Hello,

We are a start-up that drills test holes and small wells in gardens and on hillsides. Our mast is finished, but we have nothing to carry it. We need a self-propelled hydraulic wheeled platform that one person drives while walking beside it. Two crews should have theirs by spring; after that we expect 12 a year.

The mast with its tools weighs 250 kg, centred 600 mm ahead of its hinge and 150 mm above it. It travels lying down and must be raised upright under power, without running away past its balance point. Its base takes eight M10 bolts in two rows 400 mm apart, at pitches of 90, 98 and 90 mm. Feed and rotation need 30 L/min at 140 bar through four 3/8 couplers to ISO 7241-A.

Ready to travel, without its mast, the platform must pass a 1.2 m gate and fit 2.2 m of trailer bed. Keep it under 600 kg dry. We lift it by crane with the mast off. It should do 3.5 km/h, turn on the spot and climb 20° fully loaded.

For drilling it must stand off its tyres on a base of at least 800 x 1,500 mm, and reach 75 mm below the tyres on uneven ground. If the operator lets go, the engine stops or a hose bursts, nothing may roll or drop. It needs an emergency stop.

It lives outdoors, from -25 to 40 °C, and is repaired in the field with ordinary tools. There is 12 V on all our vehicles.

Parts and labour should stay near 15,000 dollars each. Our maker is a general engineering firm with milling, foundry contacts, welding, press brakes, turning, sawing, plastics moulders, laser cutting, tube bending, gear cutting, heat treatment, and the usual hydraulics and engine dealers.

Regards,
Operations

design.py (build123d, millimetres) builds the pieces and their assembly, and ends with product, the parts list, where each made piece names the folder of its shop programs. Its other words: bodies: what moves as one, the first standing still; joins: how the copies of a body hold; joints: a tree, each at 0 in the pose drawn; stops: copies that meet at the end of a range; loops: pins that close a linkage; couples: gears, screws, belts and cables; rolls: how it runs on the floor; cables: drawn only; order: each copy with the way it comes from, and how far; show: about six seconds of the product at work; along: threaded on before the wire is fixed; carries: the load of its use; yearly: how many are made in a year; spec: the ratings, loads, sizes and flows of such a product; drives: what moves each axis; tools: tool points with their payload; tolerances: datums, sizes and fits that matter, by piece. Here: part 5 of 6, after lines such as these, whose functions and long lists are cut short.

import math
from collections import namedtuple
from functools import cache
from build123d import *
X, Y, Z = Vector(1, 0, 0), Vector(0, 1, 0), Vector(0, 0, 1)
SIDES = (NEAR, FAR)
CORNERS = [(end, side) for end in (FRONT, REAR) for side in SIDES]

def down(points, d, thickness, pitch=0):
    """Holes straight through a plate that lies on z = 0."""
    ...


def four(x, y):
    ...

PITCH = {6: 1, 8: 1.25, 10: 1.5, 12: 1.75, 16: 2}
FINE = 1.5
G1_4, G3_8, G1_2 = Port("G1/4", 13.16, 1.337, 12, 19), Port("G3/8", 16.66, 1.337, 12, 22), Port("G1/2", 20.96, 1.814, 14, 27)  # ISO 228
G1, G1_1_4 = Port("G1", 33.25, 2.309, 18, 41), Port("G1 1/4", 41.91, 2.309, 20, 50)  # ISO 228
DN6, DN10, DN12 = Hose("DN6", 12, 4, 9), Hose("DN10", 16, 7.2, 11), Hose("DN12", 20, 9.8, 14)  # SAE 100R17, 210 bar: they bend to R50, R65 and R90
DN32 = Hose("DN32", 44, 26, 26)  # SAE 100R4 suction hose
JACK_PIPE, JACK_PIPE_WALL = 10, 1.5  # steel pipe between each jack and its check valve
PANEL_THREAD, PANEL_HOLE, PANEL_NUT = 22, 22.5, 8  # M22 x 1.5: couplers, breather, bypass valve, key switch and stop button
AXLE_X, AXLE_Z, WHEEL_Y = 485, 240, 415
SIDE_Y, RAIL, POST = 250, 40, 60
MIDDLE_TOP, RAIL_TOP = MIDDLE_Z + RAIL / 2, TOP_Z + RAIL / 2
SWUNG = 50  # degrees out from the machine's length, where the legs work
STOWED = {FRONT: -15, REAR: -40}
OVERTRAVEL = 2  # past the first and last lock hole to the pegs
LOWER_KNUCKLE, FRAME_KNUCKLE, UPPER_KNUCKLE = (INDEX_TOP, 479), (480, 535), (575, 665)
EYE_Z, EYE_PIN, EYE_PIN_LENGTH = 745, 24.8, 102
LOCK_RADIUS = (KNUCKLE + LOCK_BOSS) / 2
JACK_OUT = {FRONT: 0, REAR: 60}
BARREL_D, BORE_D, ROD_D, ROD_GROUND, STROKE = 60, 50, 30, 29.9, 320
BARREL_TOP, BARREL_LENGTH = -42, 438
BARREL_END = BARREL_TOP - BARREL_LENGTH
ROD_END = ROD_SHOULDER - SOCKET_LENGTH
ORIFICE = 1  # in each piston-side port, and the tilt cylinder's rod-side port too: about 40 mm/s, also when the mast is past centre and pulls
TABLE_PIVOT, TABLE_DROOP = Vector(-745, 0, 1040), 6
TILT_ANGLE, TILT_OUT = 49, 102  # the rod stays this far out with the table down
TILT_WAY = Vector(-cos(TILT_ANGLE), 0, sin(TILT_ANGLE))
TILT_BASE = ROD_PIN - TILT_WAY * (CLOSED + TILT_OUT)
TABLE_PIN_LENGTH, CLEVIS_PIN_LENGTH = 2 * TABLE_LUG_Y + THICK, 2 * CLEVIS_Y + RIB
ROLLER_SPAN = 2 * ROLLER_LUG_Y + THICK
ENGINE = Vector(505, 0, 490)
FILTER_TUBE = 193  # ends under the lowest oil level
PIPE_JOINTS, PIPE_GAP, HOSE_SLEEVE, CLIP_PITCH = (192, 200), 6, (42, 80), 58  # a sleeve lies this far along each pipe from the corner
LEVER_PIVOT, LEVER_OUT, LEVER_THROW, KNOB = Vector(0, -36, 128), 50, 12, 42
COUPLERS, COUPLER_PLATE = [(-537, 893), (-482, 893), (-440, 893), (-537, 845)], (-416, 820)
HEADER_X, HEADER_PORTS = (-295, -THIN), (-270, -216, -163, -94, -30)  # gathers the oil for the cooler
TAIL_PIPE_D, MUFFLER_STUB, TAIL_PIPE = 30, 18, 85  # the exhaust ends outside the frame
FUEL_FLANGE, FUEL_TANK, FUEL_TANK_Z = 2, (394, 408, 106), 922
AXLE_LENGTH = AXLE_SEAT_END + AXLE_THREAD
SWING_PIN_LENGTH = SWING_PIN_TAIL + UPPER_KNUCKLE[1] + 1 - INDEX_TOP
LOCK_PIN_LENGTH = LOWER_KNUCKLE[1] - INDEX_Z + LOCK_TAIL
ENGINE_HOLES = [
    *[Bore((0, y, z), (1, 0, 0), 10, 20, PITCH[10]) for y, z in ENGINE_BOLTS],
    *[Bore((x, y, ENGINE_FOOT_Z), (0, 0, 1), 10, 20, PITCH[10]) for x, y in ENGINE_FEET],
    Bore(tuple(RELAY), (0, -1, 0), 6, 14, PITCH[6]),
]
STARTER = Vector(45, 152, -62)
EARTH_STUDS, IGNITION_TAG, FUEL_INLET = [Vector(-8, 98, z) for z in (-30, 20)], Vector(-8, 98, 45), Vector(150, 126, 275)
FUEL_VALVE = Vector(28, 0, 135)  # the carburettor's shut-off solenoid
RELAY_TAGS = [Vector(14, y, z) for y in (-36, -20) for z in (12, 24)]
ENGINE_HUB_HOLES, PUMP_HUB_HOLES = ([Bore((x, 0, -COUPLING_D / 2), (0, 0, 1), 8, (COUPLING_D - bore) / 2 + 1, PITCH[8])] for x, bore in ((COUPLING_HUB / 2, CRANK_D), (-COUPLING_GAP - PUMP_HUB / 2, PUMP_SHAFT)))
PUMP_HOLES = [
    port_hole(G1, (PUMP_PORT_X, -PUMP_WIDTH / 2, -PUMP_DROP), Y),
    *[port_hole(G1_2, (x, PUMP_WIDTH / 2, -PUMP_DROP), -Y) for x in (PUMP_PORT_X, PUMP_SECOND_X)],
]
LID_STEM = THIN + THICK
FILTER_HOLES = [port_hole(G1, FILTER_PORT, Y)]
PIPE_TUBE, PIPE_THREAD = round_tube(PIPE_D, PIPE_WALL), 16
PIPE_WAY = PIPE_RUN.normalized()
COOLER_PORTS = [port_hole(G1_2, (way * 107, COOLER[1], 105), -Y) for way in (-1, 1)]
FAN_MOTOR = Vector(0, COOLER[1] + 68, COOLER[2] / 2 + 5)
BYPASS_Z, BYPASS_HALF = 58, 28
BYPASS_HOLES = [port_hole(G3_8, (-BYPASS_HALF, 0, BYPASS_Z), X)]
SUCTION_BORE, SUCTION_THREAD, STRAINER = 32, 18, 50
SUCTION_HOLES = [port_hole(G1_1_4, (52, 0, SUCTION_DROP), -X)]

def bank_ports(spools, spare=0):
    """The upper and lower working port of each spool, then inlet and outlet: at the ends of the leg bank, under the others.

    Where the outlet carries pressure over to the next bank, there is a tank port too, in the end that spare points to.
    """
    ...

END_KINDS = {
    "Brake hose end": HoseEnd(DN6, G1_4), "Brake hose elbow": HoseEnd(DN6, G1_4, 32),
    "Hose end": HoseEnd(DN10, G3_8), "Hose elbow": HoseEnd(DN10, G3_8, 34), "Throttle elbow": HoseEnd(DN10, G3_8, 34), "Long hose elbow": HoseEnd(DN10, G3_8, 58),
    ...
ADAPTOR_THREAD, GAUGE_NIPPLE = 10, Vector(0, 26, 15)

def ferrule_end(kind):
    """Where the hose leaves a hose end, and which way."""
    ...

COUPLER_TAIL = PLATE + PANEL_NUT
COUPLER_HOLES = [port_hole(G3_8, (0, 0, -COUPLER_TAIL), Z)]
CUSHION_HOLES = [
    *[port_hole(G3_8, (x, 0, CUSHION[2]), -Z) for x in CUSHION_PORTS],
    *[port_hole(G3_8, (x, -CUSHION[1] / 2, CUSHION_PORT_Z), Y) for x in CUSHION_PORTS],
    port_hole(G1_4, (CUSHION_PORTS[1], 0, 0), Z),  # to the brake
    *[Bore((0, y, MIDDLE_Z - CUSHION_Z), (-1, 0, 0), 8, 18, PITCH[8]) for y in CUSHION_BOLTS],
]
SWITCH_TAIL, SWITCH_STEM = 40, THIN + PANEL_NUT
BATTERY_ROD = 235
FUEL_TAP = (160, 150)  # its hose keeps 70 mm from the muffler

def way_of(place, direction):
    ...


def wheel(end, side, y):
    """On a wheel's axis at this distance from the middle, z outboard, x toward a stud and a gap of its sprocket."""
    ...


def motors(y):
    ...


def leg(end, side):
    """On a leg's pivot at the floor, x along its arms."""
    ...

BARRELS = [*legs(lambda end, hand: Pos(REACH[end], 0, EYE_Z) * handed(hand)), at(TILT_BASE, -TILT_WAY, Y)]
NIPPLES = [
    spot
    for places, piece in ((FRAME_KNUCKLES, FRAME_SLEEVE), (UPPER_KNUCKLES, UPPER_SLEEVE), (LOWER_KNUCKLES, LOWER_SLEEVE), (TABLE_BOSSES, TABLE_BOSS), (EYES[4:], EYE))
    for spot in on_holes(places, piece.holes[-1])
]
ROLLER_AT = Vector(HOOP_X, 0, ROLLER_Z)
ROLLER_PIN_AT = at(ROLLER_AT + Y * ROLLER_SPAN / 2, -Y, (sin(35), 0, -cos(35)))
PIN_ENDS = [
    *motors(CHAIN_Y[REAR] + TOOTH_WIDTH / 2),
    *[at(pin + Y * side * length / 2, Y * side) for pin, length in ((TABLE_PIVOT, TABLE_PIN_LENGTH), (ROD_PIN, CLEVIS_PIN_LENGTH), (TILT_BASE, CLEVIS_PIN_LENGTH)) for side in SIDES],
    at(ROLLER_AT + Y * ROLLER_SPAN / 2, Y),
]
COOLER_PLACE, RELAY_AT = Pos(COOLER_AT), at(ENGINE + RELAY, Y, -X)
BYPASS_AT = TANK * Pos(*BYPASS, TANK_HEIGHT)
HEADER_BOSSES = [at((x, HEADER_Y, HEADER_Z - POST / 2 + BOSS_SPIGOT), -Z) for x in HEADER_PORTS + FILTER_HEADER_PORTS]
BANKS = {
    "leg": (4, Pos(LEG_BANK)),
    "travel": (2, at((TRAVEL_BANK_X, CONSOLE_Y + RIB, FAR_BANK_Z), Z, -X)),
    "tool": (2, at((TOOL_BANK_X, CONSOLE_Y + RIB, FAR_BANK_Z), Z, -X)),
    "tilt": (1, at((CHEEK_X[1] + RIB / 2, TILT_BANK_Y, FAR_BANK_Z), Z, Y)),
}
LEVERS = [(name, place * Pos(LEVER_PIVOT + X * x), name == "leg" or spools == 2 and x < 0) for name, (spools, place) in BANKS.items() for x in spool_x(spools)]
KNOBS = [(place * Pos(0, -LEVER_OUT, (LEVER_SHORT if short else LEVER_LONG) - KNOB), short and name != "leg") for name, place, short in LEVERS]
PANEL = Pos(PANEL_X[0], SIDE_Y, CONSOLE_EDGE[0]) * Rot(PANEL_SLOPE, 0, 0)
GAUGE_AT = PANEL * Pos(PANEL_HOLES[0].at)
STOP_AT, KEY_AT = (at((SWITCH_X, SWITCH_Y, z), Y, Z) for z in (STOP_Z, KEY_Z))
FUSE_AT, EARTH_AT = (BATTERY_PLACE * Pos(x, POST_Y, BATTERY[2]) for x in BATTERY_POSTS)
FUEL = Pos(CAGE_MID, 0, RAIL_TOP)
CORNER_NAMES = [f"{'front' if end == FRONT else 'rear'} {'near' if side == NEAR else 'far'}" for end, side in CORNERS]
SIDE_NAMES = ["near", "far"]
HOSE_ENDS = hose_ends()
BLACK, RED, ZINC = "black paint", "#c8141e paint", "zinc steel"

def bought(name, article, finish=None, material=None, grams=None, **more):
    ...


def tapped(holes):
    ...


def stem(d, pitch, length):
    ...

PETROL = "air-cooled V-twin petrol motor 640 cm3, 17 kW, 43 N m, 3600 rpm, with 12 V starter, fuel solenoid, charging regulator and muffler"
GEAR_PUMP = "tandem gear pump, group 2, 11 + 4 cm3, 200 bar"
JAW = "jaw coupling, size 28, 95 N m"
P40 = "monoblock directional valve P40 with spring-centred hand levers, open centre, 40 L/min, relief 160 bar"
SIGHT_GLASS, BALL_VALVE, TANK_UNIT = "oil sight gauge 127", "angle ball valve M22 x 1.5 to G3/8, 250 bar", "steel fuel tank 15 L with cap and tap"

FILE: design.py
bought("Piston seal", "double-acting piston seal 50 x 42 x 5.5, polyurethane 93 Shore A, 250 bar", "blue rubber", "rubber PU", 4)
bought("Guide ring", "split guide strip 50 x 47 x 9.7", "brown plastic", "PTFE", 4, flexible=True)
bought("Roller bush", "flanged bronze bush 20 x 26 x 20", "bronze", "phosphor bronze", 42)
bought("Spring clip", "R-clip DIN 11024, 4 mm", ZINC, "spring steel", 20, flexible=True)
bought("Engine block", PETROL, "#3b3d40 paint", "aluminium", 39300, threads=tapped(ENGINE_HOLES))
bought("Engine shroud", PETROL, BLACK, "steel", 5500)
bought("Muffler", PETROL, "#2a2c30 paint", "steel", 5000)
bought("Crankshaft", PETROL, "steel", "steel", 1700)
bought("Tail pipe", f"exhaust tail pipe {TAIL_PIPE_D} x {TAIL_PIPE} with band clamp", "#2a2c30 paint", "steel", 130)
bought("Engine hub", JAW, "steel", "steel", 850, threads=tapped(ENGINE_HUB_HOLES))
bought("Pump hub", JAW, "steel", "steel", 750, threads=tapped(PUMP_HUB_HOLES))
bought("Coupling spider", JAW, "orange rubber", "TPU", 45)
bought("Pump", GEAR_PUMP, "aluminium", "aluminium", 5780, threads=tapped(PUMP_HOLES))
bought("Pump shaft", GEAR_PUMP, "steel", "steel", 320)
bought("Return filter", "tank-top return oil filter G1 with flange seal and down tube, 10 micron, 60 L/min", "#8d8588 aluminium", "aluminium", 950, threads=tapped(FILTER_HOLES))
bought("Filter bend", "steel pipe bend DN25, EN 10241, one end threaded", BLACK, "steel", 300, threads=stem(G1.d, G1.pitch, PIPE_THREAD))
bought("Hose sleeve", f"oil hose, 33 bore, {HOSE_SLEEVE[1]} long", "#3f63b5 rubber", "rubber NBR", 50)
bought("Hose clip", "worm-drive hose clip DIN 3017, 32 to 50", "stainless steel", "stainless steel", 22)
bought("Oil cooler", "air-blast oil cooler G1/2, 60 L/min, 90 W/K, with 3 bar bypass, thermostat and fan 12 V 80 W", BLACK, "aluminium", 4200, threads=tapped(COOLER_PORTS))
bought("Breather", "filler and breather cap M22 x 1.5", "chrome", "steel", 150, threads=stem(PANEL_THREAD, FINE, LID_STEM))
bought("Sight gauge", SIGHT_GLASS, "black plastic", "PA6-GF30", 90)
bought("Sight glass", SIGHT_GLASS, "#d8d5c0 plastic", "PA6", 10)
bought("Banjo bolt", "banjo bolt M10 x 30 with sealing washer", ZINC, "steel", 25, threads=stem(10, PITCH[10], 30))
bought("Drain plug", "magnetic drain plug G3/8", ZINC, "steel", 45, threads=stem(G3_8.d, G3_8.pitch, 10))
bought("Bypass valve", BALL_VALVE, ZINC, "steel", 450, threads=stem(PANEL_THREAD, FINE, LID_STEM) + tapped(BYPASS_HOLES))
bought("Bypass handle", BALL_VALVE, RED, "aluminium", 45)

bought("Suction valve", "full-bore angle ball valve G1 1/4 with suction strainer", "nickel", "brass", 1100, threads=stem(G1_1_4.d, G1_1_4.pitch, SUCTION_THREAD) + tapped(SUCTION_HOLES))
bought("Leg valve bank", P40, BLACK, "cast iron", 8200, threads=tapped(bank_ports(4)))
bought("Travel valve bank", P40, BLACK, "cast iron", 4600, threads=tapped(bank_ports(2, 1)))
bought("Tool valve bank", P40, BLACK, "cast iron", 4600, threads=tapped(bank_ports(2, -1)))
bought("Tilt valve", P40, BLACK, "cast iron", 2700, threads=tapped(bank_ports(1)))
bought("Short lever", P40, ZINC, "steel", 160)
bought("Long lever", P40, ZINC, "steel", 175)
bought("Taper knob", P40, "black plastic", "PP", 10)
bought("Oval knob", P40, "black plastic", "PP", 10)
bought("Cushion valve", "dual over-centre valve G3/8 with cross-port relief at 160 bar and brake release shuttle", BLACK, "aluminium", 1700, threads=tapped(CUSHION_HOLES))
bought("Quick coupler", "bulkhead quick coupler ISO 7241-A 3/8 with dust cap", "#d5dadd steel", "steel", 220, threads=stem(PANEL_THREAD, FINE, COUPLER_TAIL) + tapped(COUPLER_HOLES))
bought("Pressure gauge", "pressure gauge 63, 250 bar, rear stem G1/4", "stainless steel", "stainless steel", 220, threads=stem(G1_4.d, G1_4.pitch, 16))
# Adaptors, plugs and the sight gauge seal on their own captive rings, which are undrawn
for name, grams in {
    "Brake hose end": 65, "Brake hose elbow": 80, "Hose end": 110, "Hose elbow": 130, "Throttle elbow": 135, "Long hose elbow": 145, "Reducing hose end": 150, "Reducing elbow": 170,
    "Long reducing elbow": 185, "Main hose end": 170, "Gauge hose end": 190, "Return elbow": 210, "Main hose elbow": 230, "Suction hose end": 520, "Suction elbow": 600,
    "Pipe elbow": 130, "Long pipe elbow": 145, "Throttle pipe elbow": 135,
}.items():
    hose, port, drop = END_KINDS[name]
    adaptor = f"orifice adaptor, {ORIFICE} mm" if "Throttle" in name else "gauge adaptor" if "Gauge" in name else "adaptor"
    kind = f"cutting-ring coupling for {JACK_PIPE} x {JACK_PIPE_WALL} pipe" if "pipe" in name.lower() else f"crimp hose end {hose.name}"
    bought(name, f"{'90 degree' if drop else 'straight'} {kind} with {port.name} {adaptor}" + f", {drop} high" * bool(drop), ZINC, "steel", grams, threads=stem(port.d, port.pitch, ADAPTOR_THREAD))
bought("Panel nut", "bulkhead nut M22 x 1.5", ZINC, "steel", 25, threads=tapped(down([(0, 0)], PANEL_THREAD, PANEL_NUT, FINE)))
bought("Emergency stop button", "latching emergency stop button 22 mm with two break contacts, 12 V 20 A", "red plastic", "PA6", 60, threads=stem(PANEL_THREAD, FINE, SWITCH_STEM))
bought("Key switch", "ignition key switch 22 mm, off, run and start, 12 V 30 A", "chrome", "zinc", 90, threads=stem(PANEL_THREAD, FINE, SWITCH_STEM))
bought("Run relay", "sealed change-over relay ISO 7588 with tab, 12 V 30 A", "black plastic", "PA6", 40)
bought("Hood catch", "weld-on toggle catch", ZINC, "steel", 50)
bought("Battery", "lead-acid starter battery 12 V 35 Ah, case B19", "#c9ccd0 plastic", "PP", 9500)
bought("Battery fuse", "battery terminal clamp with blade fuse 20 A", "red plastic", "PA6", 80)
bought("Earth terminal", "battery terminal clamp", "brass", "brass", 90)
bought("Fuel tank", TANK_UNIT, "#8e1220 paint", "steel", 4700)
bought("Fuel cap", TANK_UNIT, "chrome", "steel", 120)


# ================================================================ bodies and joins
def named(piece, *numbers):
    return [f"{piece}-{n}" for n in numbers]


def first(piece, count):
    return named(piece, *range(1, count + 1))


def share(piece, k, each):
    """The k-th lot of copies of a piece that comes so many to a lot."""
    return named(piece, *range((k - 1) * each + 1, k * each + 1))


def nth(k, names):
    return [f"{piece}-{k}" for piece in names.split(", ")]


def fitting_name(port):
    piece = HOSE_ENDS[port].piece
    return f"{piece}-{[p for p, f in HOSE_ENDS.items() if f.piece == piece].index(port) + 1}"


def corner_piece(k, piece):
    """A piece of which the front and the rear legs have their own."""
    return f"{'Front' if k < 3 else 'Rear'} {piece}-{(k - 1) % 2 + 1}"


def hub(k):
    return f"Hub-{k}" if k < 3 else f"Rear hub-{k - 2}"


def lever_names():
    """The copies of each lever and its knob."""
    levers, knobs = ["Short lever" if short else "Long lever" for *_, short in LEVERS], ["Oval knob" if oval else "Taper knob" for _, oval in KNOBS]
    return [[f"{row[k]}-{row[: k + 1].count(row[k])}" for row in (levers, knobs)] for k in range(len(LEVERS))]


def barrel_set(k):
    return nth(k, "Barrel, Cylinder cap, Cylinder eye, Gland, Gland O-ring, Rod seal, Wiper") + share("Port boss", k, 2)


def rod_end(k):
    return [f"Rod socket-{k}", corner_piece(k, "foot")] if k < 5 else ["Eye socket-1", "Cylinder eye-6"]


def rod_set(k):
    return nth(k, "Piston rod, Rod O-ring, Piston, Piston seal, Guide ring") + rod_end(k)


def pin_ends(*numbers):
    return named("End washer", *numbers) + named("End screw with thread lock", *numbers)


BODIES, JOINS = {"frame": []}, []


def join(how, ones, others):
    """Pairs two lists of copies; a single copy goes with each of the other list."""
    ones, others = ([c] if isinstance(c, str) else c for c in (ones, others))
    JOINS.extend([ones[k % len(ones)], others[k % len(others)], how] for k in range(max(len(ones), len(others))))


def weld(ones, others):
    join("weld", ones, others)


for n, side in enumerate(SIDE_NAMES, 1):
    BODIES[f"{side} motor shaft"] = [*nth(n, "Motor shaft, Drive sprocket"), *pin_ends(n)]
    front, rear, middle, top, tower, tail = *nth(n, "Front beam, Rear beam, Middle rail, Top rail"), *named("Tower post", n, n + 2)
    weld("Front hoop-1", [front, middle, top, f"Stay-{n}", f"Roller lug-{n}", f"Front index plate-{n}", *share("Front hinge lug", n, 2)])
    weld(tower, [rear, middle, top, "Head plate-1", *named("Tail brace", n, n + 2), f"Rear index plate-{n}", *share("Rear hinge lug", n, 2)])
    weld(tail, ["Head plate-1", *named("Tail brace", n, n + 2), *first("Tail tie", 2)])
    weld(front, ["Cross beam-2", *nth(n, "Beam bridge, Motor plate, Short post"), *share("Axle sleeve", n, 4)])
    weld(rear, ["Cross beam-1", *nth(n, "Beam bridge, Motor plate"), f"Short post-{n + 2}", *share("Axle sleeve", n + 2, 4)])
    weld(middle, [*named("Short post", n, n + 2), "Tilt beam-1", "Valve cross tube-1", "Cross tube-1"])
    weld(top, ["Cross tube-2", "Middle hoop-1", "Fuel heat shield-1"])
    weld(f"Guard rail-{n}", [f"Stay-{n}", "Short stay-1" if side == "near" else "Stay-3", *share("Guard boss", n, 2)])
    weld(f"Engine bearer-{n}", [*named("Cross beam", 2, 3), "Engine plate-1"])
    weld([*named("Table lug", n, n + 2), f"Tilt lug-{n}"], ["Head plate-1", "Head plate-1", "Tilt beam-1"])
    weld(f"Wire eye-{n}", "Top rail-2")
    weld(f"Shelf tie-{n}", [*first("Shelf rail", 2), f"Stub tube-{2 * n - 1}"])
    weld(f"Far post-{n}", ["Middle rail-2", "Top rail-2"])
    weld(f"Console cheek-{n}", ["Top rail-2", "Console panel-1", "Console plate-1"])
    weld(f"Stub tube-{n + 4}", ["Middle rail-2", "Battery tray-1"])
    weld(f"Cage bow-{n}", [*first("Cage foot", 2), *first("Cage guard", 2)])
    weld(f"Cage guard-{n}", f"Cage foot-{n}")
    weld(f"{side.capitalize()} hood side-1", ["Hood bow-1", "Hood front-1", f"Hood trim-{n}"])
    weld(f"Nose ear-{n}", "Hood front-1")
    weld(f"Tank tab-{n}", "Tank floor-1")
    join("press", f"Roller bush-{n}", "Roller-1")
weld(["Front hoop-1", "Head plate-1"], ["Cross beam-3", "Tail tie-2"])
weld(first("Rail sleeve", 16), ["Front hoop-1"] * 4 + ["Valve cross tube-1"] * 4 + [f"{piece}-{n}" for piece in ("Shelf tie", "Top rail") for n in (1, 1, 2, 2)])
weld("Stop bar-1", "Cylinder cap-5")
weld(first("Stub tube", 4), ["Middle rail-1", "Valve cross tube-1", "Middle rail-1", "Cross tube-1"])
weld(named("Stub tube", 2, 4), "Shelf rail-2")
weld(["Short stay-1", "Stay-3"], ["Stub tube-1", "Tower post-2"])
weld("Top rail-1", ["Coupler plate-1", "Leg valve plate-1"])
weld("Top rail-2", ["Check valve tab-1", "Grab handle-1"])
weld(["Coupler plate-1", "Battery tray-1"], ["Tower post-1", "Middle rail-2"])
weld(["Switch bracket-1", "Battery heat shield-1", *first("Cooler pad", 2)], ["Console plate-1", "Battery tray-1", "Tilt beam-1", "Cross tube-1"])
HEADER_BOSS_NAMES = first("Header boss", len(HEADER_BOSSES))
weld("Return header-1", ["Far post-1", *named("Header cap", 1, 2), *HEADER_BOSS_NAMES[: len(HEADER_PORTS)]])
weld("Filter header-1", ["Far post-2", *named("Header cap", 2, 3), *HEADER_BOSS_NAMES[len(HEADER_PORTS) :], "Return pipe-1"])
weld("Filter manifold-1", "Pipe branch-1")
join("clamp", first("Hose clip", 4), named("Hose sleeve", 1, 1, 2, 2))
join("press", named("Hose sleeve", 1, 1, 2), ["Filter bend-1", "Filter manifold-1", "Filter manifold-1"])
join("clamp", "Tail pipe-1", "Muffler-1")
weld(["Hood sill-1", "Hood catch-1", "Hood top bar-1"], ["Hood front-1", "Hood sill-1", "Hood bow-1"])
weld(named("Table boss", 1, 3, 2, 2), first("Table rib", 4))
weld("Mast table-1", first("Table rib", 4))
weld("Bell tube-1", ["Engine flange-1", "Pump flange-1"])
weld("Tank floor-1", ["Tank lid-1", "Tank baffle-1", *first("Tank wall", 2), "Port boss-11", "Outlet boss-1"])
LID_PADS = [*first("Filter pad", 2), *first("Lid pad", 2)]
weld("Tank lid-1", [*first("Tank wall", 2), *LID_PADS, "Sight pad-1"])
join("snap", "Spring clip-1", "Roller pin-1")
join("clamp", nth(1, "Battery fuse, Earth terminal"), "Battery-1")

for k, name in enumerate(CORNER_NAMES, 1):
    arms = [corner_piece(k, "upper arm"), corner_piece(k, "lower arm")]
    BODIES[f"{name} wheel"] = [
        hub(k), *nth(k, "Wheel sprocket, Inner bearing outer ring, Outer bearing outer ring, Circlip, Rim, Tyre"), *named("Hub flange", k, k + 4),
        *share("Sprocket bolt with thread lock", k, 4), *share("Wheel stud", k, 4), *share("Wheel nut", k, 4),
    ]
    BODIES[f"{name} leg"] = [
        *arms, *nth(k, "Upper knuckle, Lower knuckle, Upright, Upright cap, Jack pin, Eye set screw, Check valve"), *share("Clamp strap", k, 2), *named("Lock boss", k, k + 4), *named("Grease nipple", k + 4, k + 8),
        *share("Clamp bolt", k, 4), *share("Clamp nut", k, 4), *share("Check valve screw", k, 2), *share("Arm sleeve", k, 2), *barrel_set(k),
    ]
    BODIES[f"{name} jack"], BODIES[f"{name} lock pin"] = rod_set(k), [f"Lock pin-{k}"]
    weld(f"Frame knuckle-{k}", share(f"{'Front' if k < 3 else 'Rear'} hinge lug", (k - 1) % 2 + 1, 2))
    weld(corner_piece(k, "index plate"), share("Stop peg", k, 2))
    weld(f"Stub axle-{k}", f"Axle plate-{k}")
    weld(f"Guard stub-{k}", [f"Short post-{k}", f"Guard rail-{(k - 1) % 2 + 1}"])
    weld(arms[0], share("Arm sleeve", k, 2))
    weld(hub(k), named("Hub flange", k, k + 4))
    weld(arms, nth(k, "Upper knuckle, Lower knuckle"))
    weld(f"Lower knuckle-{k}", named("Lock boss", k, k + 4))
    weld(f"Upright-{k}", [*arms, *nth(k, "Upright cap, Jack pin"), f"Clamp strap-{2 * k - 1}"])
    join("press", hub(k), nth(k, "Inner bearing outer ring, Outer bearing outer ring"))
    join("snap", f"Circlip-{k}", hub(k))
for k in range(1, 6):
    weld(f"Barrel-{k}", [f"Cylinder cap-{k}", *share("Port boss", k, 2)])
    weld(f"Cylinder cap-{k}", f"Cylinder eye-{k}")
    weld(*rod_end(k))

BODIES["table"] = ["Mast table-1", *first("Table rib", 4), *first("Table boss", 3), *named("Grease nipple", 13, 14, 15), "Clevis pin-1", *pin_ends(5, 6)]
BODIES["tilt barrel"], BODIES["tilt rod"] = [*barrel_set(5), "Stop bar-1", "Grease nipple-16"], [*rod_set(5), "Grease nipple-17"]
BODIES["roller"] = ["Roller-1", *first("Roller bush", 2)]
BODIES["crank"] = nth(1, "Crankshaft, Engine hub, Coupling spider, Pump hub, Pump shaft") + first("Hub set screw", 2)
BODIES["bypass handle"] = ["Bypass handle-1"]
LEVER_JOBS = ["rear near jack", "rear far jack", "front far jack", "front near jack", "far track", "near track", "feed", "rotation", "tilt"]
for job, names in zip(LEVER_JOBS, lever_names()):
    BODIES[f"{job} lever"] = names
    join("press", *names)  # the knob comes pushed on
for port, fitting in HOSE_ENDS.items():
    if fitting.body != "frame":
        BODIES[fitting.body].append(fitting_name(port))


# ================================================================ joints and drives
JOINTS, STOPS, COUPLES, DRIVES = [], [], [], []
WORKING_BAR, RELIEF_BAR, JACK_SPEED = 120, 160, 40
# No cylinder has a brake: its pilot-operated check valve holds it
THRUST = {"rated": round(WORKING_BAR * math.pi * BORE_D**2 / 40, -2), "peak": round(RELIEF_BAR * math.pi * BORE_D**2 / 40, -2), "speed": JACK_SPEED, "brake": True}


def joint(name, kind, base, moves, origin, axis, **more):
    JOINTS.append({"name": name, "type": kind, "on": base, "moves": moves, "at": list(origin), "axis": list(axis), **more})


def stop(name, value, *between):
    STOPS.append({"joint": name, "at": value, "between": list(between)})


for n, (side, place) in enumerate(zip(SIDE_NAMES, motors(SIDE_Y)), 1):
    joint(f"{side} drive", "hinge", "frame", f"{side} motor shaft", place.position, Y)
    DRIVES.append({"joint": f"{side} drive", "by": nth(n, "Travel motor, Motor shaft"), "rated": 270, "peak": 360, "speed": 660, "brake": True})
for k, ((end, side), name) in enumerate(zip(CORNERS, CORNER_NAMES), 1):
    pivot, folded_in, out = leg(end, side) * Pos(0, 0, FRAME_KNUCKLE[0]), STOWED[end] - SWUNG - OVERTRAVEL, JACK_OUT[end]
    joint(f"{name} wheel", "hinge", "frame", f"{name} wheel", wheel(end, side, WHEEL_Y).position, Y)
    COUPLES.append({"follows": f"{name} wheel", "drive": f"{name.split()[1]} drive", "between": [f"Wheel sprocket-{k}", f"Drive sprocket-{SIDES.index(side) + 1}"], "belt": f"Chain-{k}"})
    joint(f"{name} swing", "hinge", "frame", f"{name} leg", pivot.position, Z * end * side, range=[folded_in, OVERTRAVEL], after={f"{name} lock": 30}, holds_by=[f"Lock pin-{k}", corner_piece(k, "index plate")])
    joint(f"{name} lock", "slide", f"{name} leg", f"{name} lock pin", (pivot * Pos(0, end * side * LOCK_RADIUS, 0)).position, Z, range=[0, LOCK_PIN_LENGTH + 1], loose=True)
    joint(f"{name} jack", "slide", f"{name} leg", f"{name} jack", (BARRELS[k - 1] * Pos(0, 0, BARREL_END)).position, -Z, range=[-out, STROKE - out])
    stop(f"{name} swing", OVERTRAVEL, f"Lock boss-{k}", f"Stop peg-{2 * k - 1}")
    stop(f"{name} swing", folded_in, corner_piece(k, "lower arm"), f"Stop peg-{2 * k}")
    stop(f"{name} jack", -out, *nth(k, "Piston, Cylinder cap"))
    stop(f"{name} jack", STROKE - out, *nth(k, "Piston, Gland"))
    DRIVES.append({"joint": f"{name} jack", "by": nth(k, "Barrel, Piston rod"), **THRUST})
joint("table", "hinge", "frame", "table", TABLE_PIVOT, -Y)
joint("tilt barrel", "hinge", "frame", "tilt barrel", TILT_BASE, Y)
joint("tilt", "slide", "tilt barrel", "tilt rod", TILT_BASE - TILT_WAY * BARREL_END, TILT_WAY, range=[0, STROKE - TILT_OUT])
stop("tilt", 0, "Piston-5", "Stop bar-1")
stop("tilt", STROKE - TILT_OUT, "Piston-5", "Gland-5")
DRIVES.append({"joint": "tilt", "by": nth(5, "Barrel, Piston rod"), **THRUST})
joint("roller", "hinge", "frame", "roller", ROLLER_AT, Y)
joint("engine", "hinge", "frame", "crank", ENGINE, X)
DRIVES.append({"joint": "engine", "by": nth(1, "Engine block, Crankshaft"), "rated": 43, "peak": 47, "speed": 21600})
# Shut as drawn; turned up, it lets cold oil past the filters. The ball's seats hold it.
joint("bypass", "hinge", "frame", "bypass handle", (BYPASS_AT * Pos(0, 0, BYPASS_Z)).position, -Y, range=[0, 90], holds_by=nth(1, "Bypass handle, Bypass valve"))
# A hand holds a lever over, and its spool's own spring, which is undrawn, brings it back to the middle
for job, (_, place, _) in zip(LEVER_JOBS, LEVERS):
    joint(f"{job} lever", "hinge", "frame", f"{job} lever", place.position, way_of(place, X), range=[-LEVER_THROW, LEVER_THROW], holds_by="hand")


# ================================================================ order of assembly
def put(names, way=None, travel=60, **more):
    step = {"put": [names] if isinstance(names, str) else names, **more}
    return {**step, "from": list(way), "travel": travel} if way else step


def by_way(names, *moves):
    return put(names, path=[list(move) for move in moves])


def singly(names, way, travel):
    return [put(name, way, travel) for name in names]


def group(name, *steps_):
    return {"group": name, "steps": list(steps_)}


def each_side(piece, travel=60, lot=1):
    return [put(share(piece, n, lot), Y * side, travel) for n, side in enumerate(SIDES, 1)]


def screw_in(*owners):
    return [put(fitting_name(port), way_of(fitting.place, Z), ADAPTOR_THREAD + 4) for port, fitting in sorted(HOSE_ENDS.items(), key=lambda item: item[1].piece in ("Long hose elbow", "Long pipe elbow")) if port[0] in owners]


def nipples(*numbers):
    return [put(f"Grease nipple-{n}", way_of(NIPPLES[n - 1], Z), 8) for n in numbers]


def close_pin(n):
    out = way_of(PIN_ENDS[n - 1], Z)
    return [put(f"End washer-{n}", out, 10), put(f"End screw with thread lock-{n}", out, 24)]


def weld_frame():
    yield from (put("Front hoop-1"), put(share("Rail sleeve", 1, 4), X), put("Cross beam-3", -X), put(first("Front beam", 2), -X), put(first("Beam bridge", 2), -X), put(first("Rear beam", 2), -X))
    yield from (put(named("Cross beam", 1, 2), Z, 100), *each_side("Motor plate"), *each_side("Front index plate"))
    yield from (put(share("Axle sleeve", n, 4) + share("Axle sleeve", n + 2, 4), Y * side) for n, side in enumerate(SIDES, 1))
    yield from (put(first("Short post", 4), Z), put(first("Middle rail", 2), Z), put(first("Tower post", 2), -X), put(first("Tail brace", 4), -X), put(named("Tower post", 3, 4), -X, 100))
    yield from (put(first("Tail tie", 2), -X, 80), put(["Tilt beam-1", "Valve cross tube-1", "Cross tube-1"], Z, 80), put(share("Rail sleeve", 2, 4), -X), put(first("Tilt lug", 2), -X))
    yield from (put(first("Engine bearer", 2), Z), put("Engine plate-1", Z), put(first("Stub tube", 4), Z), put(named("Stub tube", 5, 6), Z), put("Battery tray-1", Z))
    yield from (put("Battery heat shield-1", X), put(first("Cooler pad", 2), Z))
    yield from (put(first("Shelf tie", 2), Z), put(share("Rail sleeve", 3, 4), X), put(first("Shelf rail", 2), Z), put(first("Far post", 2), Z), put(first("Top rail", 2), Z, 120), put("Cross tube-2", Z), put("Middle hoop-1", Z))
    yield group("header", put("Return header-1"), put("Header cap-1", -X), *singly(["Header cap-2", "Filter header-1", "Header cap-3"], X, 60), put(HEADER_BOSS_NAMES, -Z), put("Return pipe-1", -Y))
    yield from (put("@header", -Y), put("Fuel heat shield-1", -Z))
    yield from (put("Head plate-1", Z), put(first("Table lug", 4), Z), put(first("Roller lug", 2), Z), *[put(named("Guard stub", n, n + 2), Y * side) for n, side in enumerate(SIDES, 1)], *each_side("Guard rail"), *each_side("Guard boss", lot=2))
    yield from (put(["Stay-1", "Short stay-1"], -Y, 120), put(named("Stay", 2, 3), Y, 120), put(["Coupler plate-1", "Leg valve plate-1"], -Y), put("Check valve tab-1", -Z))
    yield from (put([*first("Console cheek", 2), "Grab handle-1"], Y), put("Console plate-1", Y), put("Switch bracket-1", Y), put("Console panel-1", Z))
    for n, side in enumerate(SIDES, 1):
        yield from (put(f"Rear index plate-{n}", Y * side), put(share("Stop peg", n, 2) + share("Stop peg", n + 2, 2), Z, 40))
        yield put(share("Front hinge lug", n, 2) + share("Rear hinge lug", n, 2), Y * side)
    yield from (put(share("Rail sleeve", 4, 4), Z), put(first("Wire eye", 2), Y))
    yield from (put(first("Frame knuckle", 4), Z, 70), *nipples(1, 2, 3, 4))


def fit_drive():
    yield from screw_in("header")
    for n, side in enumerate(SIDES, 1):
        yield group(f"motor {n}", put(nth(n, "Travel motor, Motor shaft")), *screw_in(f"{SIDE_NAMES[n - 1]} motor"))
        yield by_way(f"@motor {n}", Y * -side * 80, -Z * 200)
        yield from (put(share("Motor bolt", n, 2), Y * side, 45), *[by_way(nut, Y * -side * 22, Z * way * 50) for nut, way in zip(share("Motor nut", n, 2), (side, -side))])
        yield from (put(f"Drive sprocket-{n}", Y * side), *close_pin(n))
    for k, (end, side) in enumerate(CORNERS, 1):
        out = Y * side
        yield from (group(f"axle {k}", put(f"Stub axle-{k}"), put(f"Axle plate-{k}", -out)), put(f"@axle {k}", -out, AXLE_LENGTH), put(f"Axle clamp plate-{k}", out, 170))
        yield from (put(share("Axle clamp washer", k, 4), out), put(share("Axle clamp bolt", k, 4), out, 85), put(share("Axle clamp washer", k + 4, 4), -out, 30), put(share("Axle clamp nut", k, 4), -out, 30))
        yield group(
            f"hub {k}", put(hub(k)), put(f"Hub flange-{k}", out), put(f"Hub flange-{k + 4}", -out), *singly(share("Wheel stud", k, 4), -out, 40),
            put(nth(k, "Outer bearing inner ring, Outer bearing outer ring"), -out, 140), put(f"Bearing spacer-{k}", -out, 120),
            put(nth(k, "Inner bearing inner ring, Inner bearing outer ring"), -out, 40), put(f"Circlip-{k}", -out, 20),
            put(f"Wheel sprocket-{k}", -out), put(share("Sprocket bolt with thread lock", k, 4), -out, 30),
        )
        yield from (put(f"@hub {k}", out, 170), put(f"Axle washer-{k}", out), put(f"Axle nut-{k}", out), put(f"Chain-{k}", in_place="threaded"))
    yield from (*each_side("Chain guard", 100), *each_side("Chain guard screw", 30, 2))


def build_cylinder(k):
    up = way_of(BARRELS[k - 1], Z)
    gland = group(f"gland {k}", put(f"Gland-{k}"), put(f"Gland O-ring-{k}", up, 40), put(f"Rod seal-{k}", -up, 30), put(f"Wiper-{k}", -up, 20))
    piston = group(f"piston {k}", put(f"Piston-{k}"), put(f"Piston seal-{k}", -up, 20), put(f"Guide ring-{k}", up, 20))
    ram = group(f"rod {k}", put(f"Piston rod-{k}"), gland, put(f"@gland {k}", -up, 200), put(f"Rod O-ring-{k}", up, 40), piston, put(f"@piston {k}", up, 40))
    socket, end = rod_end(k)
    cap = [put(f"Cylinder cap-{k}", up, 50)] if k < 5 else [group("tilt cap", put("Cylinder cap-5"), put("Stop bar-1", -up)), put("@tilt cap", up, TILT_OUT + 50)]
    return group(
        f"cylinder {k}", put(f"Barrel-{k}"), put(share("Port boss", k, 2), way_of(BARRELS[k - 1], Y), 20), *cap, put(f"Cylinder eye-{k}", up),
        ram, put(f"@rod {k}", -up, BARREL_LENGTH), group(f"rod end {k}", put(socket), put(end, -up, 20)), put(f"@rod end {k}", -up, 25), *(nipples(16, 17) if k == 5 else []),
    )


def fit_table():
    yield group(
        "mast table", put("Mast table-1"), put(first("Table rib", 4), -Z), put(first("Table boss", 3), -Z), *nipples(13, 14, 15), build_cylinder(5), put("@cylinder 5", -TILT_WAY, 100), put("Clevis pin-1", Y, 160),
        by_way("End washer-5", -Y * 5, -Z * 80), by_way("End washer-6", Y * 5, -Z * 80), put("End screw with thread lock-5", -Y, 120), put("End screw with thread lock-6", Y, 120), *screw_in("ram"),
    )
    yield from (put("@mast table", Z, 700), put("Table pin-1", Y, TABLE_PIN_LENGTH + 10), put("Clevis pin-2", Y, 70))
    for n in (3, 4, 7, 8):
        yield from close_pin(n)


def build_filters():
    return group(
        "filters", put("Filter manifold-1"), put("Pipe branch-1", Y), put("Return filter-2", Y), put("Hose sleeve-1", -X), put(first("Hose clip", 2), -X, 90),
        group("rear filter", put("Return filter-1"), put("Filter bend-1", -Y)), put("@rear filter", -X),
    )


def fit_power():
    yield group(
        "power unit", put(nth(1, "Engine block, Engine shroud, Muffler, Crankshaft")), put("Run relay-1", Y), put("Relay screw-1", Y), put(nth(1, "Engine hub, Coupling spider"), -X), put("Hub set screw-1", -Z, 25),
        group("bell housing", put("Engine flange-1"), put("Bell tube-1", -X), put("Pump flange-1", -X)), put("@bell housing", -X, 140), *singly(first("Bell screw", 4), -X, 32),
        group("pump", put(nth(1, "Pump, Pump shaft")), put("Centring ring-1", X), put("Pump hub-1", X), put("Hub set screw-2", -Z, 30)),
        put("@pump", -X, 70), put(first("Pump screw", 4), -X, 180), *screw_in("pump"),
    )
    yield from (put("@power unit", X, 600), put(first("Engine bolt with thread lock", 4), -Z, 160), put("Tail pipe-1", Y))
    yield from (by_way("Oil cooler-1", Z * 126, X * 12, -Y * 520), *singly(first("Cooler screw", 4), Z, 20))
    yield from (by_way(fitting_name(("cooler", 0)), Y * 14, -X * 60, Y * 250), put(fitting_name(("cooler", 1)), Y, 260))
    yield from (put(first("Cushion valve", 2), -X, 20), by_way(first("Cushion valve bolt", 4), X * 80, -Z * 250), *screw_in("near cushion", "far cushion"))
    yield group(
        "oil tank", put("Tank floor-1"), put("Tank baffle-1", Z), group("tank lid", put("Tank lid-1"), put(LID_PADS, -Z), put("Sight pad-1", Y)), put("@tank lid", Z),
        put("Tank wall-1", -X), put("Tank wall-2", X), put([*first("Tank tab", 2), "Port boss-11", "Outlet boss-1"], -Z), put("Drain plug-1", -Z),
        build_filters(), put("@filters", Z, FILTER_TUBE + 10), put(first("Filter screw", 4), Z, 80), put("Breather-1", Z),
        put(nth(1, "Bypass valve, Bypass handle"), Z), put(nth(1, "Sight gauge, Sight glass"), -Y), put(first("Banjo bolt", 2), -Y),
    )
    joiner = ["Hose sleeve-2", *named("Hose clip", 3, 4)]  # pushed back along its pipe while the tank goes in
    yield from (put(joiner[0], -PIPE_WAY), put(joiner[1:], -PIPE_WAY, 90), {**by_way("@oil tank", X * 12, Z * 35, -Y * 320), "aside": {name: list(PIPE_WAY * 50) for name in joiner}})
    yield from (by_way(bolt, X * 90, Y * (30 if k % 2 else -30), -Z * 50) for k, bolt in enumerate(first("Tank bolt", 4), 1))
    yield from (*singly(first("Tank nut", 2), -X, 40), *(by_way(nut, -X * 20, -Z * 50) for nut in named("Tank nut", 3, 4)))
    yield from (by_way("Suction valve-1", -Z * (STRAINER + 5), Y * 90, -Z * 400), by_way(fitting_name(("tank", "out")), X * 110, -Y * 300))


def fit_valves():
    yield from (group("tilt check", put("Check valve-5"), *screw_in("tilt check")), put("@tilt check", -Y), put(first("Tab screw", 2), Y, 80), put(first("Quick coupler", 4), -Y), put("Pressure gauge-1", way_of(PANEL, Z)), put(nth(1, "Emergency stop button, Key switch"), Y))
    yield from (put(first("Panel nut", 4), Y, 80), *[by_way(nut, -Y * 38, -Z * 120) for nut in named("Panel nut", 5, 6)], put(first("Grommet", 2), X, 20))
    yield from (by_way(fitting_name(("coupler", n)), Y * 90, X * 60, Z * 250) for n in range(len(COUPLERS)))
    for n, (name, piece) in enumerate(zip(BANKS, nth(1, "Leg valve bank, Travel valve bank, Tool valve bank, Tilt valve")), 1):
        front = way_of(BANKS[name][1], -Y)
        handles = [copy for (bank, *_), names in zip(LEVERS, lever_names()) if bank == name for copy in names]
        yield from (put([piece, *handles], front), put(share("Bank screw", n, 2), front, 70), *screw_in(name))
    yield from screw_in("bypass")


def fit_covers():
    yield from (by_way("Battery-1", Z * 36, Y * 300), put("Battery strap-1", Y, 200), put(first("Battery rod", 2), Z, BATTERY_ROD), put(first("Battery nut", 2), Z, 30))
    yield from (*singly(named("Battery nut", 3, 4), -Z, 20), put(nth(1, "Battery fuse, Earth terminal"), Z, 30))
    yield put(nth(1, "Fuel tank, Fuel cap"), Z, 120)
    yield group("cage", put("Cage foot-1"), put(first("Cage bow", 2), Z), put("Cage foot-2", -Z), *each_side("Cage guard", 80))
    yield from (put("@cage", Z, 120), put(first("Cage bolt", 4), -Z))
    yield group("roller", put("Roller-1"), *each_side("Roller bush", 30))
    yield from (put("@roller", Z), put("Roller pin-1", Y, ROLLER_SPAN + 20), *close_pin(9), put("Spring clip-1", way_of(ROLLER_PIN_AT, X), 45))
    yield group(
        "hood", put("Hood bow-1"), put("Near hood side-1", X), put("Far hood side-1", X), put("Hood front-1", X), *each_side("Hood trim"), put(first("Nose ear", 2), X),
        put("Hood sill-1", X), put("Hood catch-1", X), put("Hood top bar-1", Z), put("Nose bar-1", X), *each_side("Nose bar screw", 30),
    )
    yield from (put("@hood", X, 250), *singly(named("Hood bolt", 2, 4), -X, 60))
    yield from (by_way(f"Hood bolt-{2 * n - 1}", -X * 56, Y * -side * 55, -Z * 200) for n, side in enumerate(SIDES, 1))


def fit_legs():
    for k, ((end, side), name) in enumerate(zip(CORNERS, CORNER_NAMES), 1):
        along, outer = way_of(leg(end, side), X), way_of(leg(end, side), Y * end * side)
        yield group(
            f"leg {k}", put(f"Upright-{k}"), put([corner_piece(k, "upper arm"), corner_piece(k, "lower arm")], -along), put(nth(k, "Upper knuckle, Lower knuckle"), -along),
            put(named("Lock boss", k, k + 4), outer), put(share("Arm sleeve", k, 2), outer), put(f"Jack pin-{k}", along), put(f"Upright cap-{k}", Z), put(f"Clamp strap-{2 * k - 1}", along),
            build_cylinder(k), put(f"@cylinder {k}", along, 100), put(f"Clamp strap-{2 * k}", along, 70), put(share("Clamp bolt", k, 4), along), put(share("Clamp nut", k, 4), -along, 20),
            put(f"Eye set screw-{k}", -outer, 20), *nipples(k + 4, k + 8), put(f"Check valve-{k}", outer), put(share("Check valve screw", k, 2), -outer), *screw_in(name),
        )
        yield put(f"@leg {k}", along, 100)
    yield from (put(first("Swing pin", 4), Z, SWING_PIN_LENGTH + 5), put(first("Swing pin nut", 4), -Z, 30), put(first("Eye bolt", 4), Z, 30), put(first("Lock pin", 4), Z, LOCK_PIN_LENGTH + 2))
    for k, (_, side) in enumerate(CORNERS, 1):
        yield from (put(nth(k, "Rim, Tyre"), Y * side, 120), put(share("Wheel nut", k, 4), Y * side, 80))


# ================================================================ hoses and wires
def terminal(place, spot, way, body="frame"):
    """Where a hose or wire ends, and the way that it leaves."""
    return body, (place * Pos(spot)).position, way_of(place, way)


def mouth(*port):
    fitting = HOSE_ENDS[port]
    return terminal(fitting.place, *ferrule_end(END_KINDS[fitting.piece]), fitting.body)


def run(start, end, *via, d=DN10.d, finish="black rubber"):
    """From one terminal to another in a smooth line; the points between lie on the body that it starts from."""
    points = [start[1], *map(Vector, via), end[1]]
    ways = [((b - a).normalized() * (c - b).length + (c - b).normalized() * (b - a).length).normalized() for a, b, c in zip(points, points[1:], points[2:])]
    bodies = [start[0]] * (len(via) + 1) + [end[0]]
    return {"d": d, "finish": finish, "through": [[body, list(point), list(way)] for body, point, way in zip(bodies, points, [start[2], *ways, -end[2]])]}


def jumpers(k, loop, drop):
    """Steel pipes from a leg's check valve to the two ends of its jack, by points along the arm, outward from it and up."""
    (end, side), name = CORNERS[k], CORNER_NAMES[k]
    there = lambda points: [(leg(end, side) * Pos(s, end * side * out, z)).position for s, out, z in points]
    return [run(mouth(name, a), mouth(name, b), *there(points), d=JACK_PIPE, finish=ZINC) for a, b, points in (("inner", "top", loop), ("outer", "bottom", drop))]


GAUGE_STEM, TEST_POINT = terminal(GAUGE_AT, (0, 0, -16), -Z), terminal(HOSE_ENDS["travel", "in"].place, GAUGE_NIPPLE, Y)
TAP, CARBURETTOR = terminal(FUEL, (*FUEL_TAP, FUEL_TANK_Z - RAIL_TOP - 25), -Z), terminal(Pos(ENGINE), FUEL_INLET, Y)
PLUS, FUSED = terminal(FUSE_AT, (0, -14, 11), -Y), terminal(FUSE_AT, (0, 50, 11), Y)
MINUS, FAN_EARTH = terminal(EARTH_AT, (0, -30, 8), -Y), terminal(EARTH_AT, (-12, -18, 11), -X)
SOLENOID, SOLENOID_COIL = (terminal(Pos(ENGINE + STARTER), spot, -X) for spot in ((-4, 12, 50), (10, 24, 58)))
EARTHS, IGNITION = [terminal(Pos(ENGINE), stud, -X) for stud in EARTH_STUDS], terminal(Pos(ENGINE), IGNITION_TAG, -X)
STOP_IN, STOP_OUT = (terminal(STOP_AT, (x, 0, -SWITCH_TAIL), -Z) for x in (5, -5))
STOP_RUN_IN, STOP_RUN_OUT = (terminal(STOP_AT, (0, y, -SWITCH_TAIL), -Z) for y in (-5, 5))
KEY_RUN, KEY_START, KEY_FAN, KEY_IN = (terminal(KEY_AT, (*spot, -SWITCH_TAIL), -Z) for spot in four(4, 4))
RELAY_EARTH, RELAY_COIL, RELAY_BREAK, RELAY_ONWARD = (terminal(RELAY_AT, tag, X) for tag in RELAY_TAGS)
FUEL_SOLENOID, FAN_TAGS = terminal(Pos(ENGINE), FUEL_VALVE, -X), [terminal(COOLER_PLACE, FAN_MOTOR + X * x, Y) for x in (-8, 8)]
STARTER_CABLE, WIRE, WRAPPED = 10, 4, 34
# Where the pressure hose enters and leaves its spiral guard.
WRAP_START, WRAP_RISE = Vector(62, 305, 570), Vector(0, 0.6, 0.8)
WRAP_END, WRAP_WAY = Vector(0, 318, 925), Vector(-0.8, 0, -0.6)

# Oil (HVLP 22, filled to the top of the glass): the 11 cm3 pump gives 40 L/min at up to 160 bar to the travel, tool and tilt valves by DN12 hose,
#   the 4 cm3 pump 14 L/min to the leg valves. The travel and tool banks pass pressure on by carry-over ports, and have tank lines of their own.
#   Their oil returns by the cooler, 5 kW at 55 K, and all oil by the filters. Each motor and cylinder is worked by its own hand spool;
#   the cushion valves hold the motors back downhill and free their brakes, and check valves lock the cylinders.
# 12 V starter rail: the battery (35 Ah) feeds the starter, 120 A, by 25 mm2 cables through the solenoid; the engine block is the return, and its
#   regulator charges, 15 A, by the same cables.
# 12 V switched rail, 2.5 mm2: 20 A fuse, stop button (it breaks), key switch. At "run" the key feeds the cooler's fan (7 A), the run relay (0.2 A)
#   and the fuel solenoid (0.5 A); at "start" the starter solenoid's coil too (8 A). Key off, stop button, blown fuse or broken wire: the relay drops
#   and earths the ignition, the fuel is shut off, both pumps stop and the brakes come on. The stop button's second contact lies between the key
#   and the relay with the fuel solenoid, so that the coasting fan can't hold them in. There is no controller and no sensor.
CABLES = [
    # tank to pump, and pump to the travel, tool and tilt valves in series
    run(mouth("tank", "out"), mouth("pump", "in"), d=DN32.d),
    run(mouth("pump", "main"), ("frame", WRAP_START, -WRAP_RISE), (164, 116, 492), (78, 200, 505), d=DN12.d),
    run(("frame", WRAP_START, WRAP_RISE), ("frame", WRAP_END, -WRAP_WAY), (101, 346, 677), (164, 341, 797), (147, 328, 898), (79, 320, 944), d=WRAPPED, finish="red rubber"),
    run(("frame", WRAP_END, WRAP_WAY), mouth("travel", "in"), (-161, 331, 758), (-357, 377, 665), (-500, 424, 728), d=DN12.d),
    run(mouth("travel", "out"), mouth("tool", "in"), (-600, 454, 702), (-490, 476, 647), (-376, 460, 704), d=DN12.d),
    run(mouth("tool", "out"), mouth("tilt", "in"), (-449, 456, 747), (-452, 458, 683), (-438, 432, 616), (-397, 361, 580), (-358, 294, 616), (-342, 268, 684), (-342, 272, 752), d=DN12.d),
    # valves to the return header, and on through the cooler to the filter header, or by the cold-start bypass to the tank
    run(mouth("travel", "spare"), mouth("header", 0), (-673, 418, 762), (-563, 359, 614), (-366, 263, 593), (-290, 209, 671), d=DN12.d),
    run(mouth("tilt", "out"), mouth("header", 1), (-359, 366, 746), (-353, 357, 684), (-317, 313, 625), (-259, 241, 626), (-226, 201, 679), d=DN12.d),
    run(mouth("tool", "spare"), mouth("header", 4), (-268, 424, 790), (-206, 368, 662), (-106, 276, 625), (-46, 211, 682), d=DN12.d),
    run(mouth("header", 3), mouth("cooler", 0), d=DN12.d),
    run(mouth("cooler", 1), mouth("header", 5), d=DN12.d),
    run(mouth("header", 2), mouth("bypass", 0), (-188, 168, 623), (-281, 101, 560), (-408, 6, 608), (-451, -98, 708)),
    run(GAUGE_STEM, TEST_POINT, (-502, 339, 912), (-530, 375, 884), d=6),
    # second pump to the leg valves, and back to the filter header
    run(mouth("pump", "second"), mouth("leg", "in"), (189, 37, 600), (187, -37, 619), (200, -127, 596), (212, -198, 593), (215, -287, 690)),
    run(mouth("leg", "out"), mouth("header", 6), (466, -261, 732), (352, -211, 626), (227, -61, 652), (144, 72, 651), (121, 161, 693)),
    # leg valves to the check valves, with slack for the legs to swing; each lower port puts its jack down
    run(mouth("leg", 6), mouth("front near", 1), (584, -408, 958), (672, -439, 920), (712, -420, 843)),
    run(mouth("leg", 7), mouth("front near", 0), (578, -382, 916), (648, -397, 889), (686, -386, 831)),
    run(mouth("leg", 4), mouth("front far", 1), (489, -337, 833), (555, -247, 849), (575, 8, 864), (549, 286, 905), (658, 396, 879), (699, 399, 825)),
    run(mouth("leg", 5), mouth("front far", 0), (476, -322, 810), (539, -238, 813), (563, 7, 844), (561, 273, 879), (644, 359, 845), (676, 366, 806)),

    run(mouth("leg", 0), mouth("rear near", 1), (250, -369, 790), (234, -345, 641), (151, -296, 508), (1, -248, 502), (-230, -151, 504), (-469, -63, 517), (-643, -108, 644), (-737, -223, 705)),
    run(mouth("leg", 1), mouth("rear near", 0), (267, -345, 770), (246, -320, 626), (156, -283, 495), (0, -247, 483), (-230, -151, 486), (-464, -86, 509), (-595, -103, 683), (-689, -191, 727)),
    run(mouth("leg", 2), mouth("rear far", 1), (298, -369, 770), (267, -335, 623), (152, -292, 477), (0, -250, 451), (-230, -141, 452), (-486, -20, 489), (-643, 101, 646), (-736, 223, 707)),
    run(mouth("leg", 3), mouth("rear far", 0), (345, -347, 770), (314, -338, 640), (188, -323, 508), (1, -266, 471), (-231, -127, 470), (-465, -29, 517), (-597, 94, 685), (-688, 191, 726)),
    # travel valves to the cushion valves, and on to the motors and their brakes
    run(mouth("travel", 0), mouth("far cushion", 0), (-544, 481, 747), (-480, 328, 702), (-451, 178, 675)),
    run(mouth("travel", 1), mouth("far cushion", 1), (-554, 455, 765), (-509, 319, 720), (-485, 178, 677)),
    run(mouth("travel", 2), mouth("near cushion", 0), (-593, 482, 680), (-529, 275, 628), (-489, 43, 688), (-458, -98, 661)),
    run(mouth("travel", 3), mouth("near cushion", 1), (-585, 448, 727), (-542, 290, 672), (-508, 40, 698), (-486, -97, 661)),
    run(mouth("near cushion", 2), mouth("near motor", 1), (-400, -170, 345), (-245, -110, 320)),
    run(mouth("near cushion", 3), mouth("near motor", 0), (-420, -170, 320), (-250, -110, 290)),
    run(mouth("far cushion", 2), mouth("far motor", 0), (-400, 90, 345), (-250, 85, 320)),
    run(mouth("far cushion", 3), mouth("far motor", 1), (-420, 90, 320), (-250, 85, 290)),
    run(mouth("near cushion", "brake"), mouth("near motor", "brake"), (-270, -150, 335), d=DN6.d),
    run(mouth("far cushion", "brake"), mouth("far motor", "brake"), (-270, 150, 335), d=DN6.d),
    # tilt valve to its check valve and cylinder
    run(mouth("tilt", 1), mouth("tilt check", 3), (-277, 342, 772), (-279, 338, 718), (-305, 294, 661), (-348, 221, 673), (-365, 193, 726)),
    run(mouth("tilt", 0), mouth("tilt check", 2), (-251, 334, 817), (-253, 333, 741), (-288, 298, 682), (-342, 242, 679), (-385, 203, 731)),
    run(mouth("tilt check", 1), mouth("ram", "top"), (-297, 167, 761), (-249, 113, 720)),
    run(mouth("tilt check", 0), mouth("ram", "bottom"), (-565, 166, 832), (-539, 118, 739), (-394, 87, 744), (-357, 84, 816)),
    # tool valves to the couplers for the mast
    run(mouth("tool", 0), mouth("coupler", 2), (-370, 481, 695), (-416, 257, 623), (-433, 36, 719), (-439, -69, 835)),
    run(mouth("tool", 1), mouth("coupler", 1), (-388, 451, 751), (-446, 249, 714), (-475, 42, 782), (-480, -74, 860)),
    run(mouth("tool", 2), mouth("coupler", 0), (-463, 490, 748), (-458, 242, 762), (-525, 48, 830), (-537, -80, 877)),
    run(mouth("tool", 3), mouth("coupler", 3), (-461, 470, 756), (-514, 276, 763), (-541, 49, 797), (-539, -80, 831)),
    # fuel
    run(TAP, CARBURETTOR, (535, 160, 845), (625, 185, 775), d=8),
    # starter circuit
    run(PLUS, SOLENOID, (218, 80, 621), (350, 104, 543), (465, 150, 491), d=STARTER_CABLE, finish="red plastic"),
    run(MINUS, EARTHS[0], (325, 74, 621), (366, 83, 512), (428, 98, 471), d=STARTER_CABLE, finish="black plastic"),
    # switched rail
    run(FUSED, STOP_IN, (184, 244, 700), (172, 265, 851), (140, 269, 891), (-26, 268, 884), (-250, 269, 891), (-436, 274, 881), (-491, 402, 871), (-497, 436, 914), d=WIRE, finish="red plastic"),
    run(STOP_OUT, KEY_IN, (-487, 446, 932), d=WIRE, finish="red plastic"),
    run(KEY_START, SOLENOID_COIL, (-478, 400, 880), (-431, 284, 896), (-250, 275, 891), (-30, 282, 877), (140, 275, 891), (184, 278, 856), (197, 275, 691), (291, 269, 572), (400, 241, 520), (481, 193, 491), d=WIRE, finish="black plastic"),
    run(KEY_RUN, STOP_RUN_IN, (-510, 446, 927), d=WIRE, finish="black plastic"),
    run(STOP_RUN_OUT, RELAY_COIL, (-482, 454, 952), (-491, 425, 883), (-485, 399, 872), (-430, 274, 868), (-250, 269, 885), (-26, 265, 877), (140, 269, 885), (166, 274, 848), (192, 266, 701), (292, 263, 583), (384, 244, 545), (441, 166, 516), d=WIRE, finish="black plastic"),
    run(RELAY_ONWARD, FUEL_SOLENOID, (477, 121, 556), (481, 48, 611), d=WIRE, finish="black plastic"),
    run(RELAY_BREAK, IGNITION, (493, 129, 524), (473, 132, 523), (461, 123, 525), (462, 105, 532), (476, 96, 535), d=WIRE, finish="black plastic"),
    run(RELAY_EARTH, EARTHS[1], (493, 130, 510), (474, 134, 510), (459, 125, 510), (461, 103, 510), (477, 95, 510), d=WIRE, finish="black plastic"),
    run(KEY_FAN, FAN_TAGS[0], (-498, 399, 878), (-441, 278, 860), (-250, 275, 885), (-120, 269, 821), (-50, 234, 630), d=WIRE, finish="red plastic"),
    run(FAN_TAGS[1], FAN_EARTH, (21, 213, 562), (120, 160, 560), (198, 110, 608), (226, 124, 656), (269, 142, 662), d=WIRE, finish="black plastic"),
    # check valves to jacks
    *[hose for k in (0, 1) for hose in jumpers(k, [(60, 55, 780), (145, 90, 790)], [])],
    *[hose for k in (2, 3) for hose in jumpers(k, [(65, 50, 790), (175, 85, 800)], [])],
]


def jacks_at(out):
    return {f"{name} jack": (JACK_OUT[end] if out is None else out) - JACK_OUT[end] for (end, _), name in zip(CORNERS, CORNER_NAMES)}


def levers_at(angle, *jobs):
    return {f"{job} lever": angle for job in jobs}


FEET_DOWN = EYE_Z + ROD_END
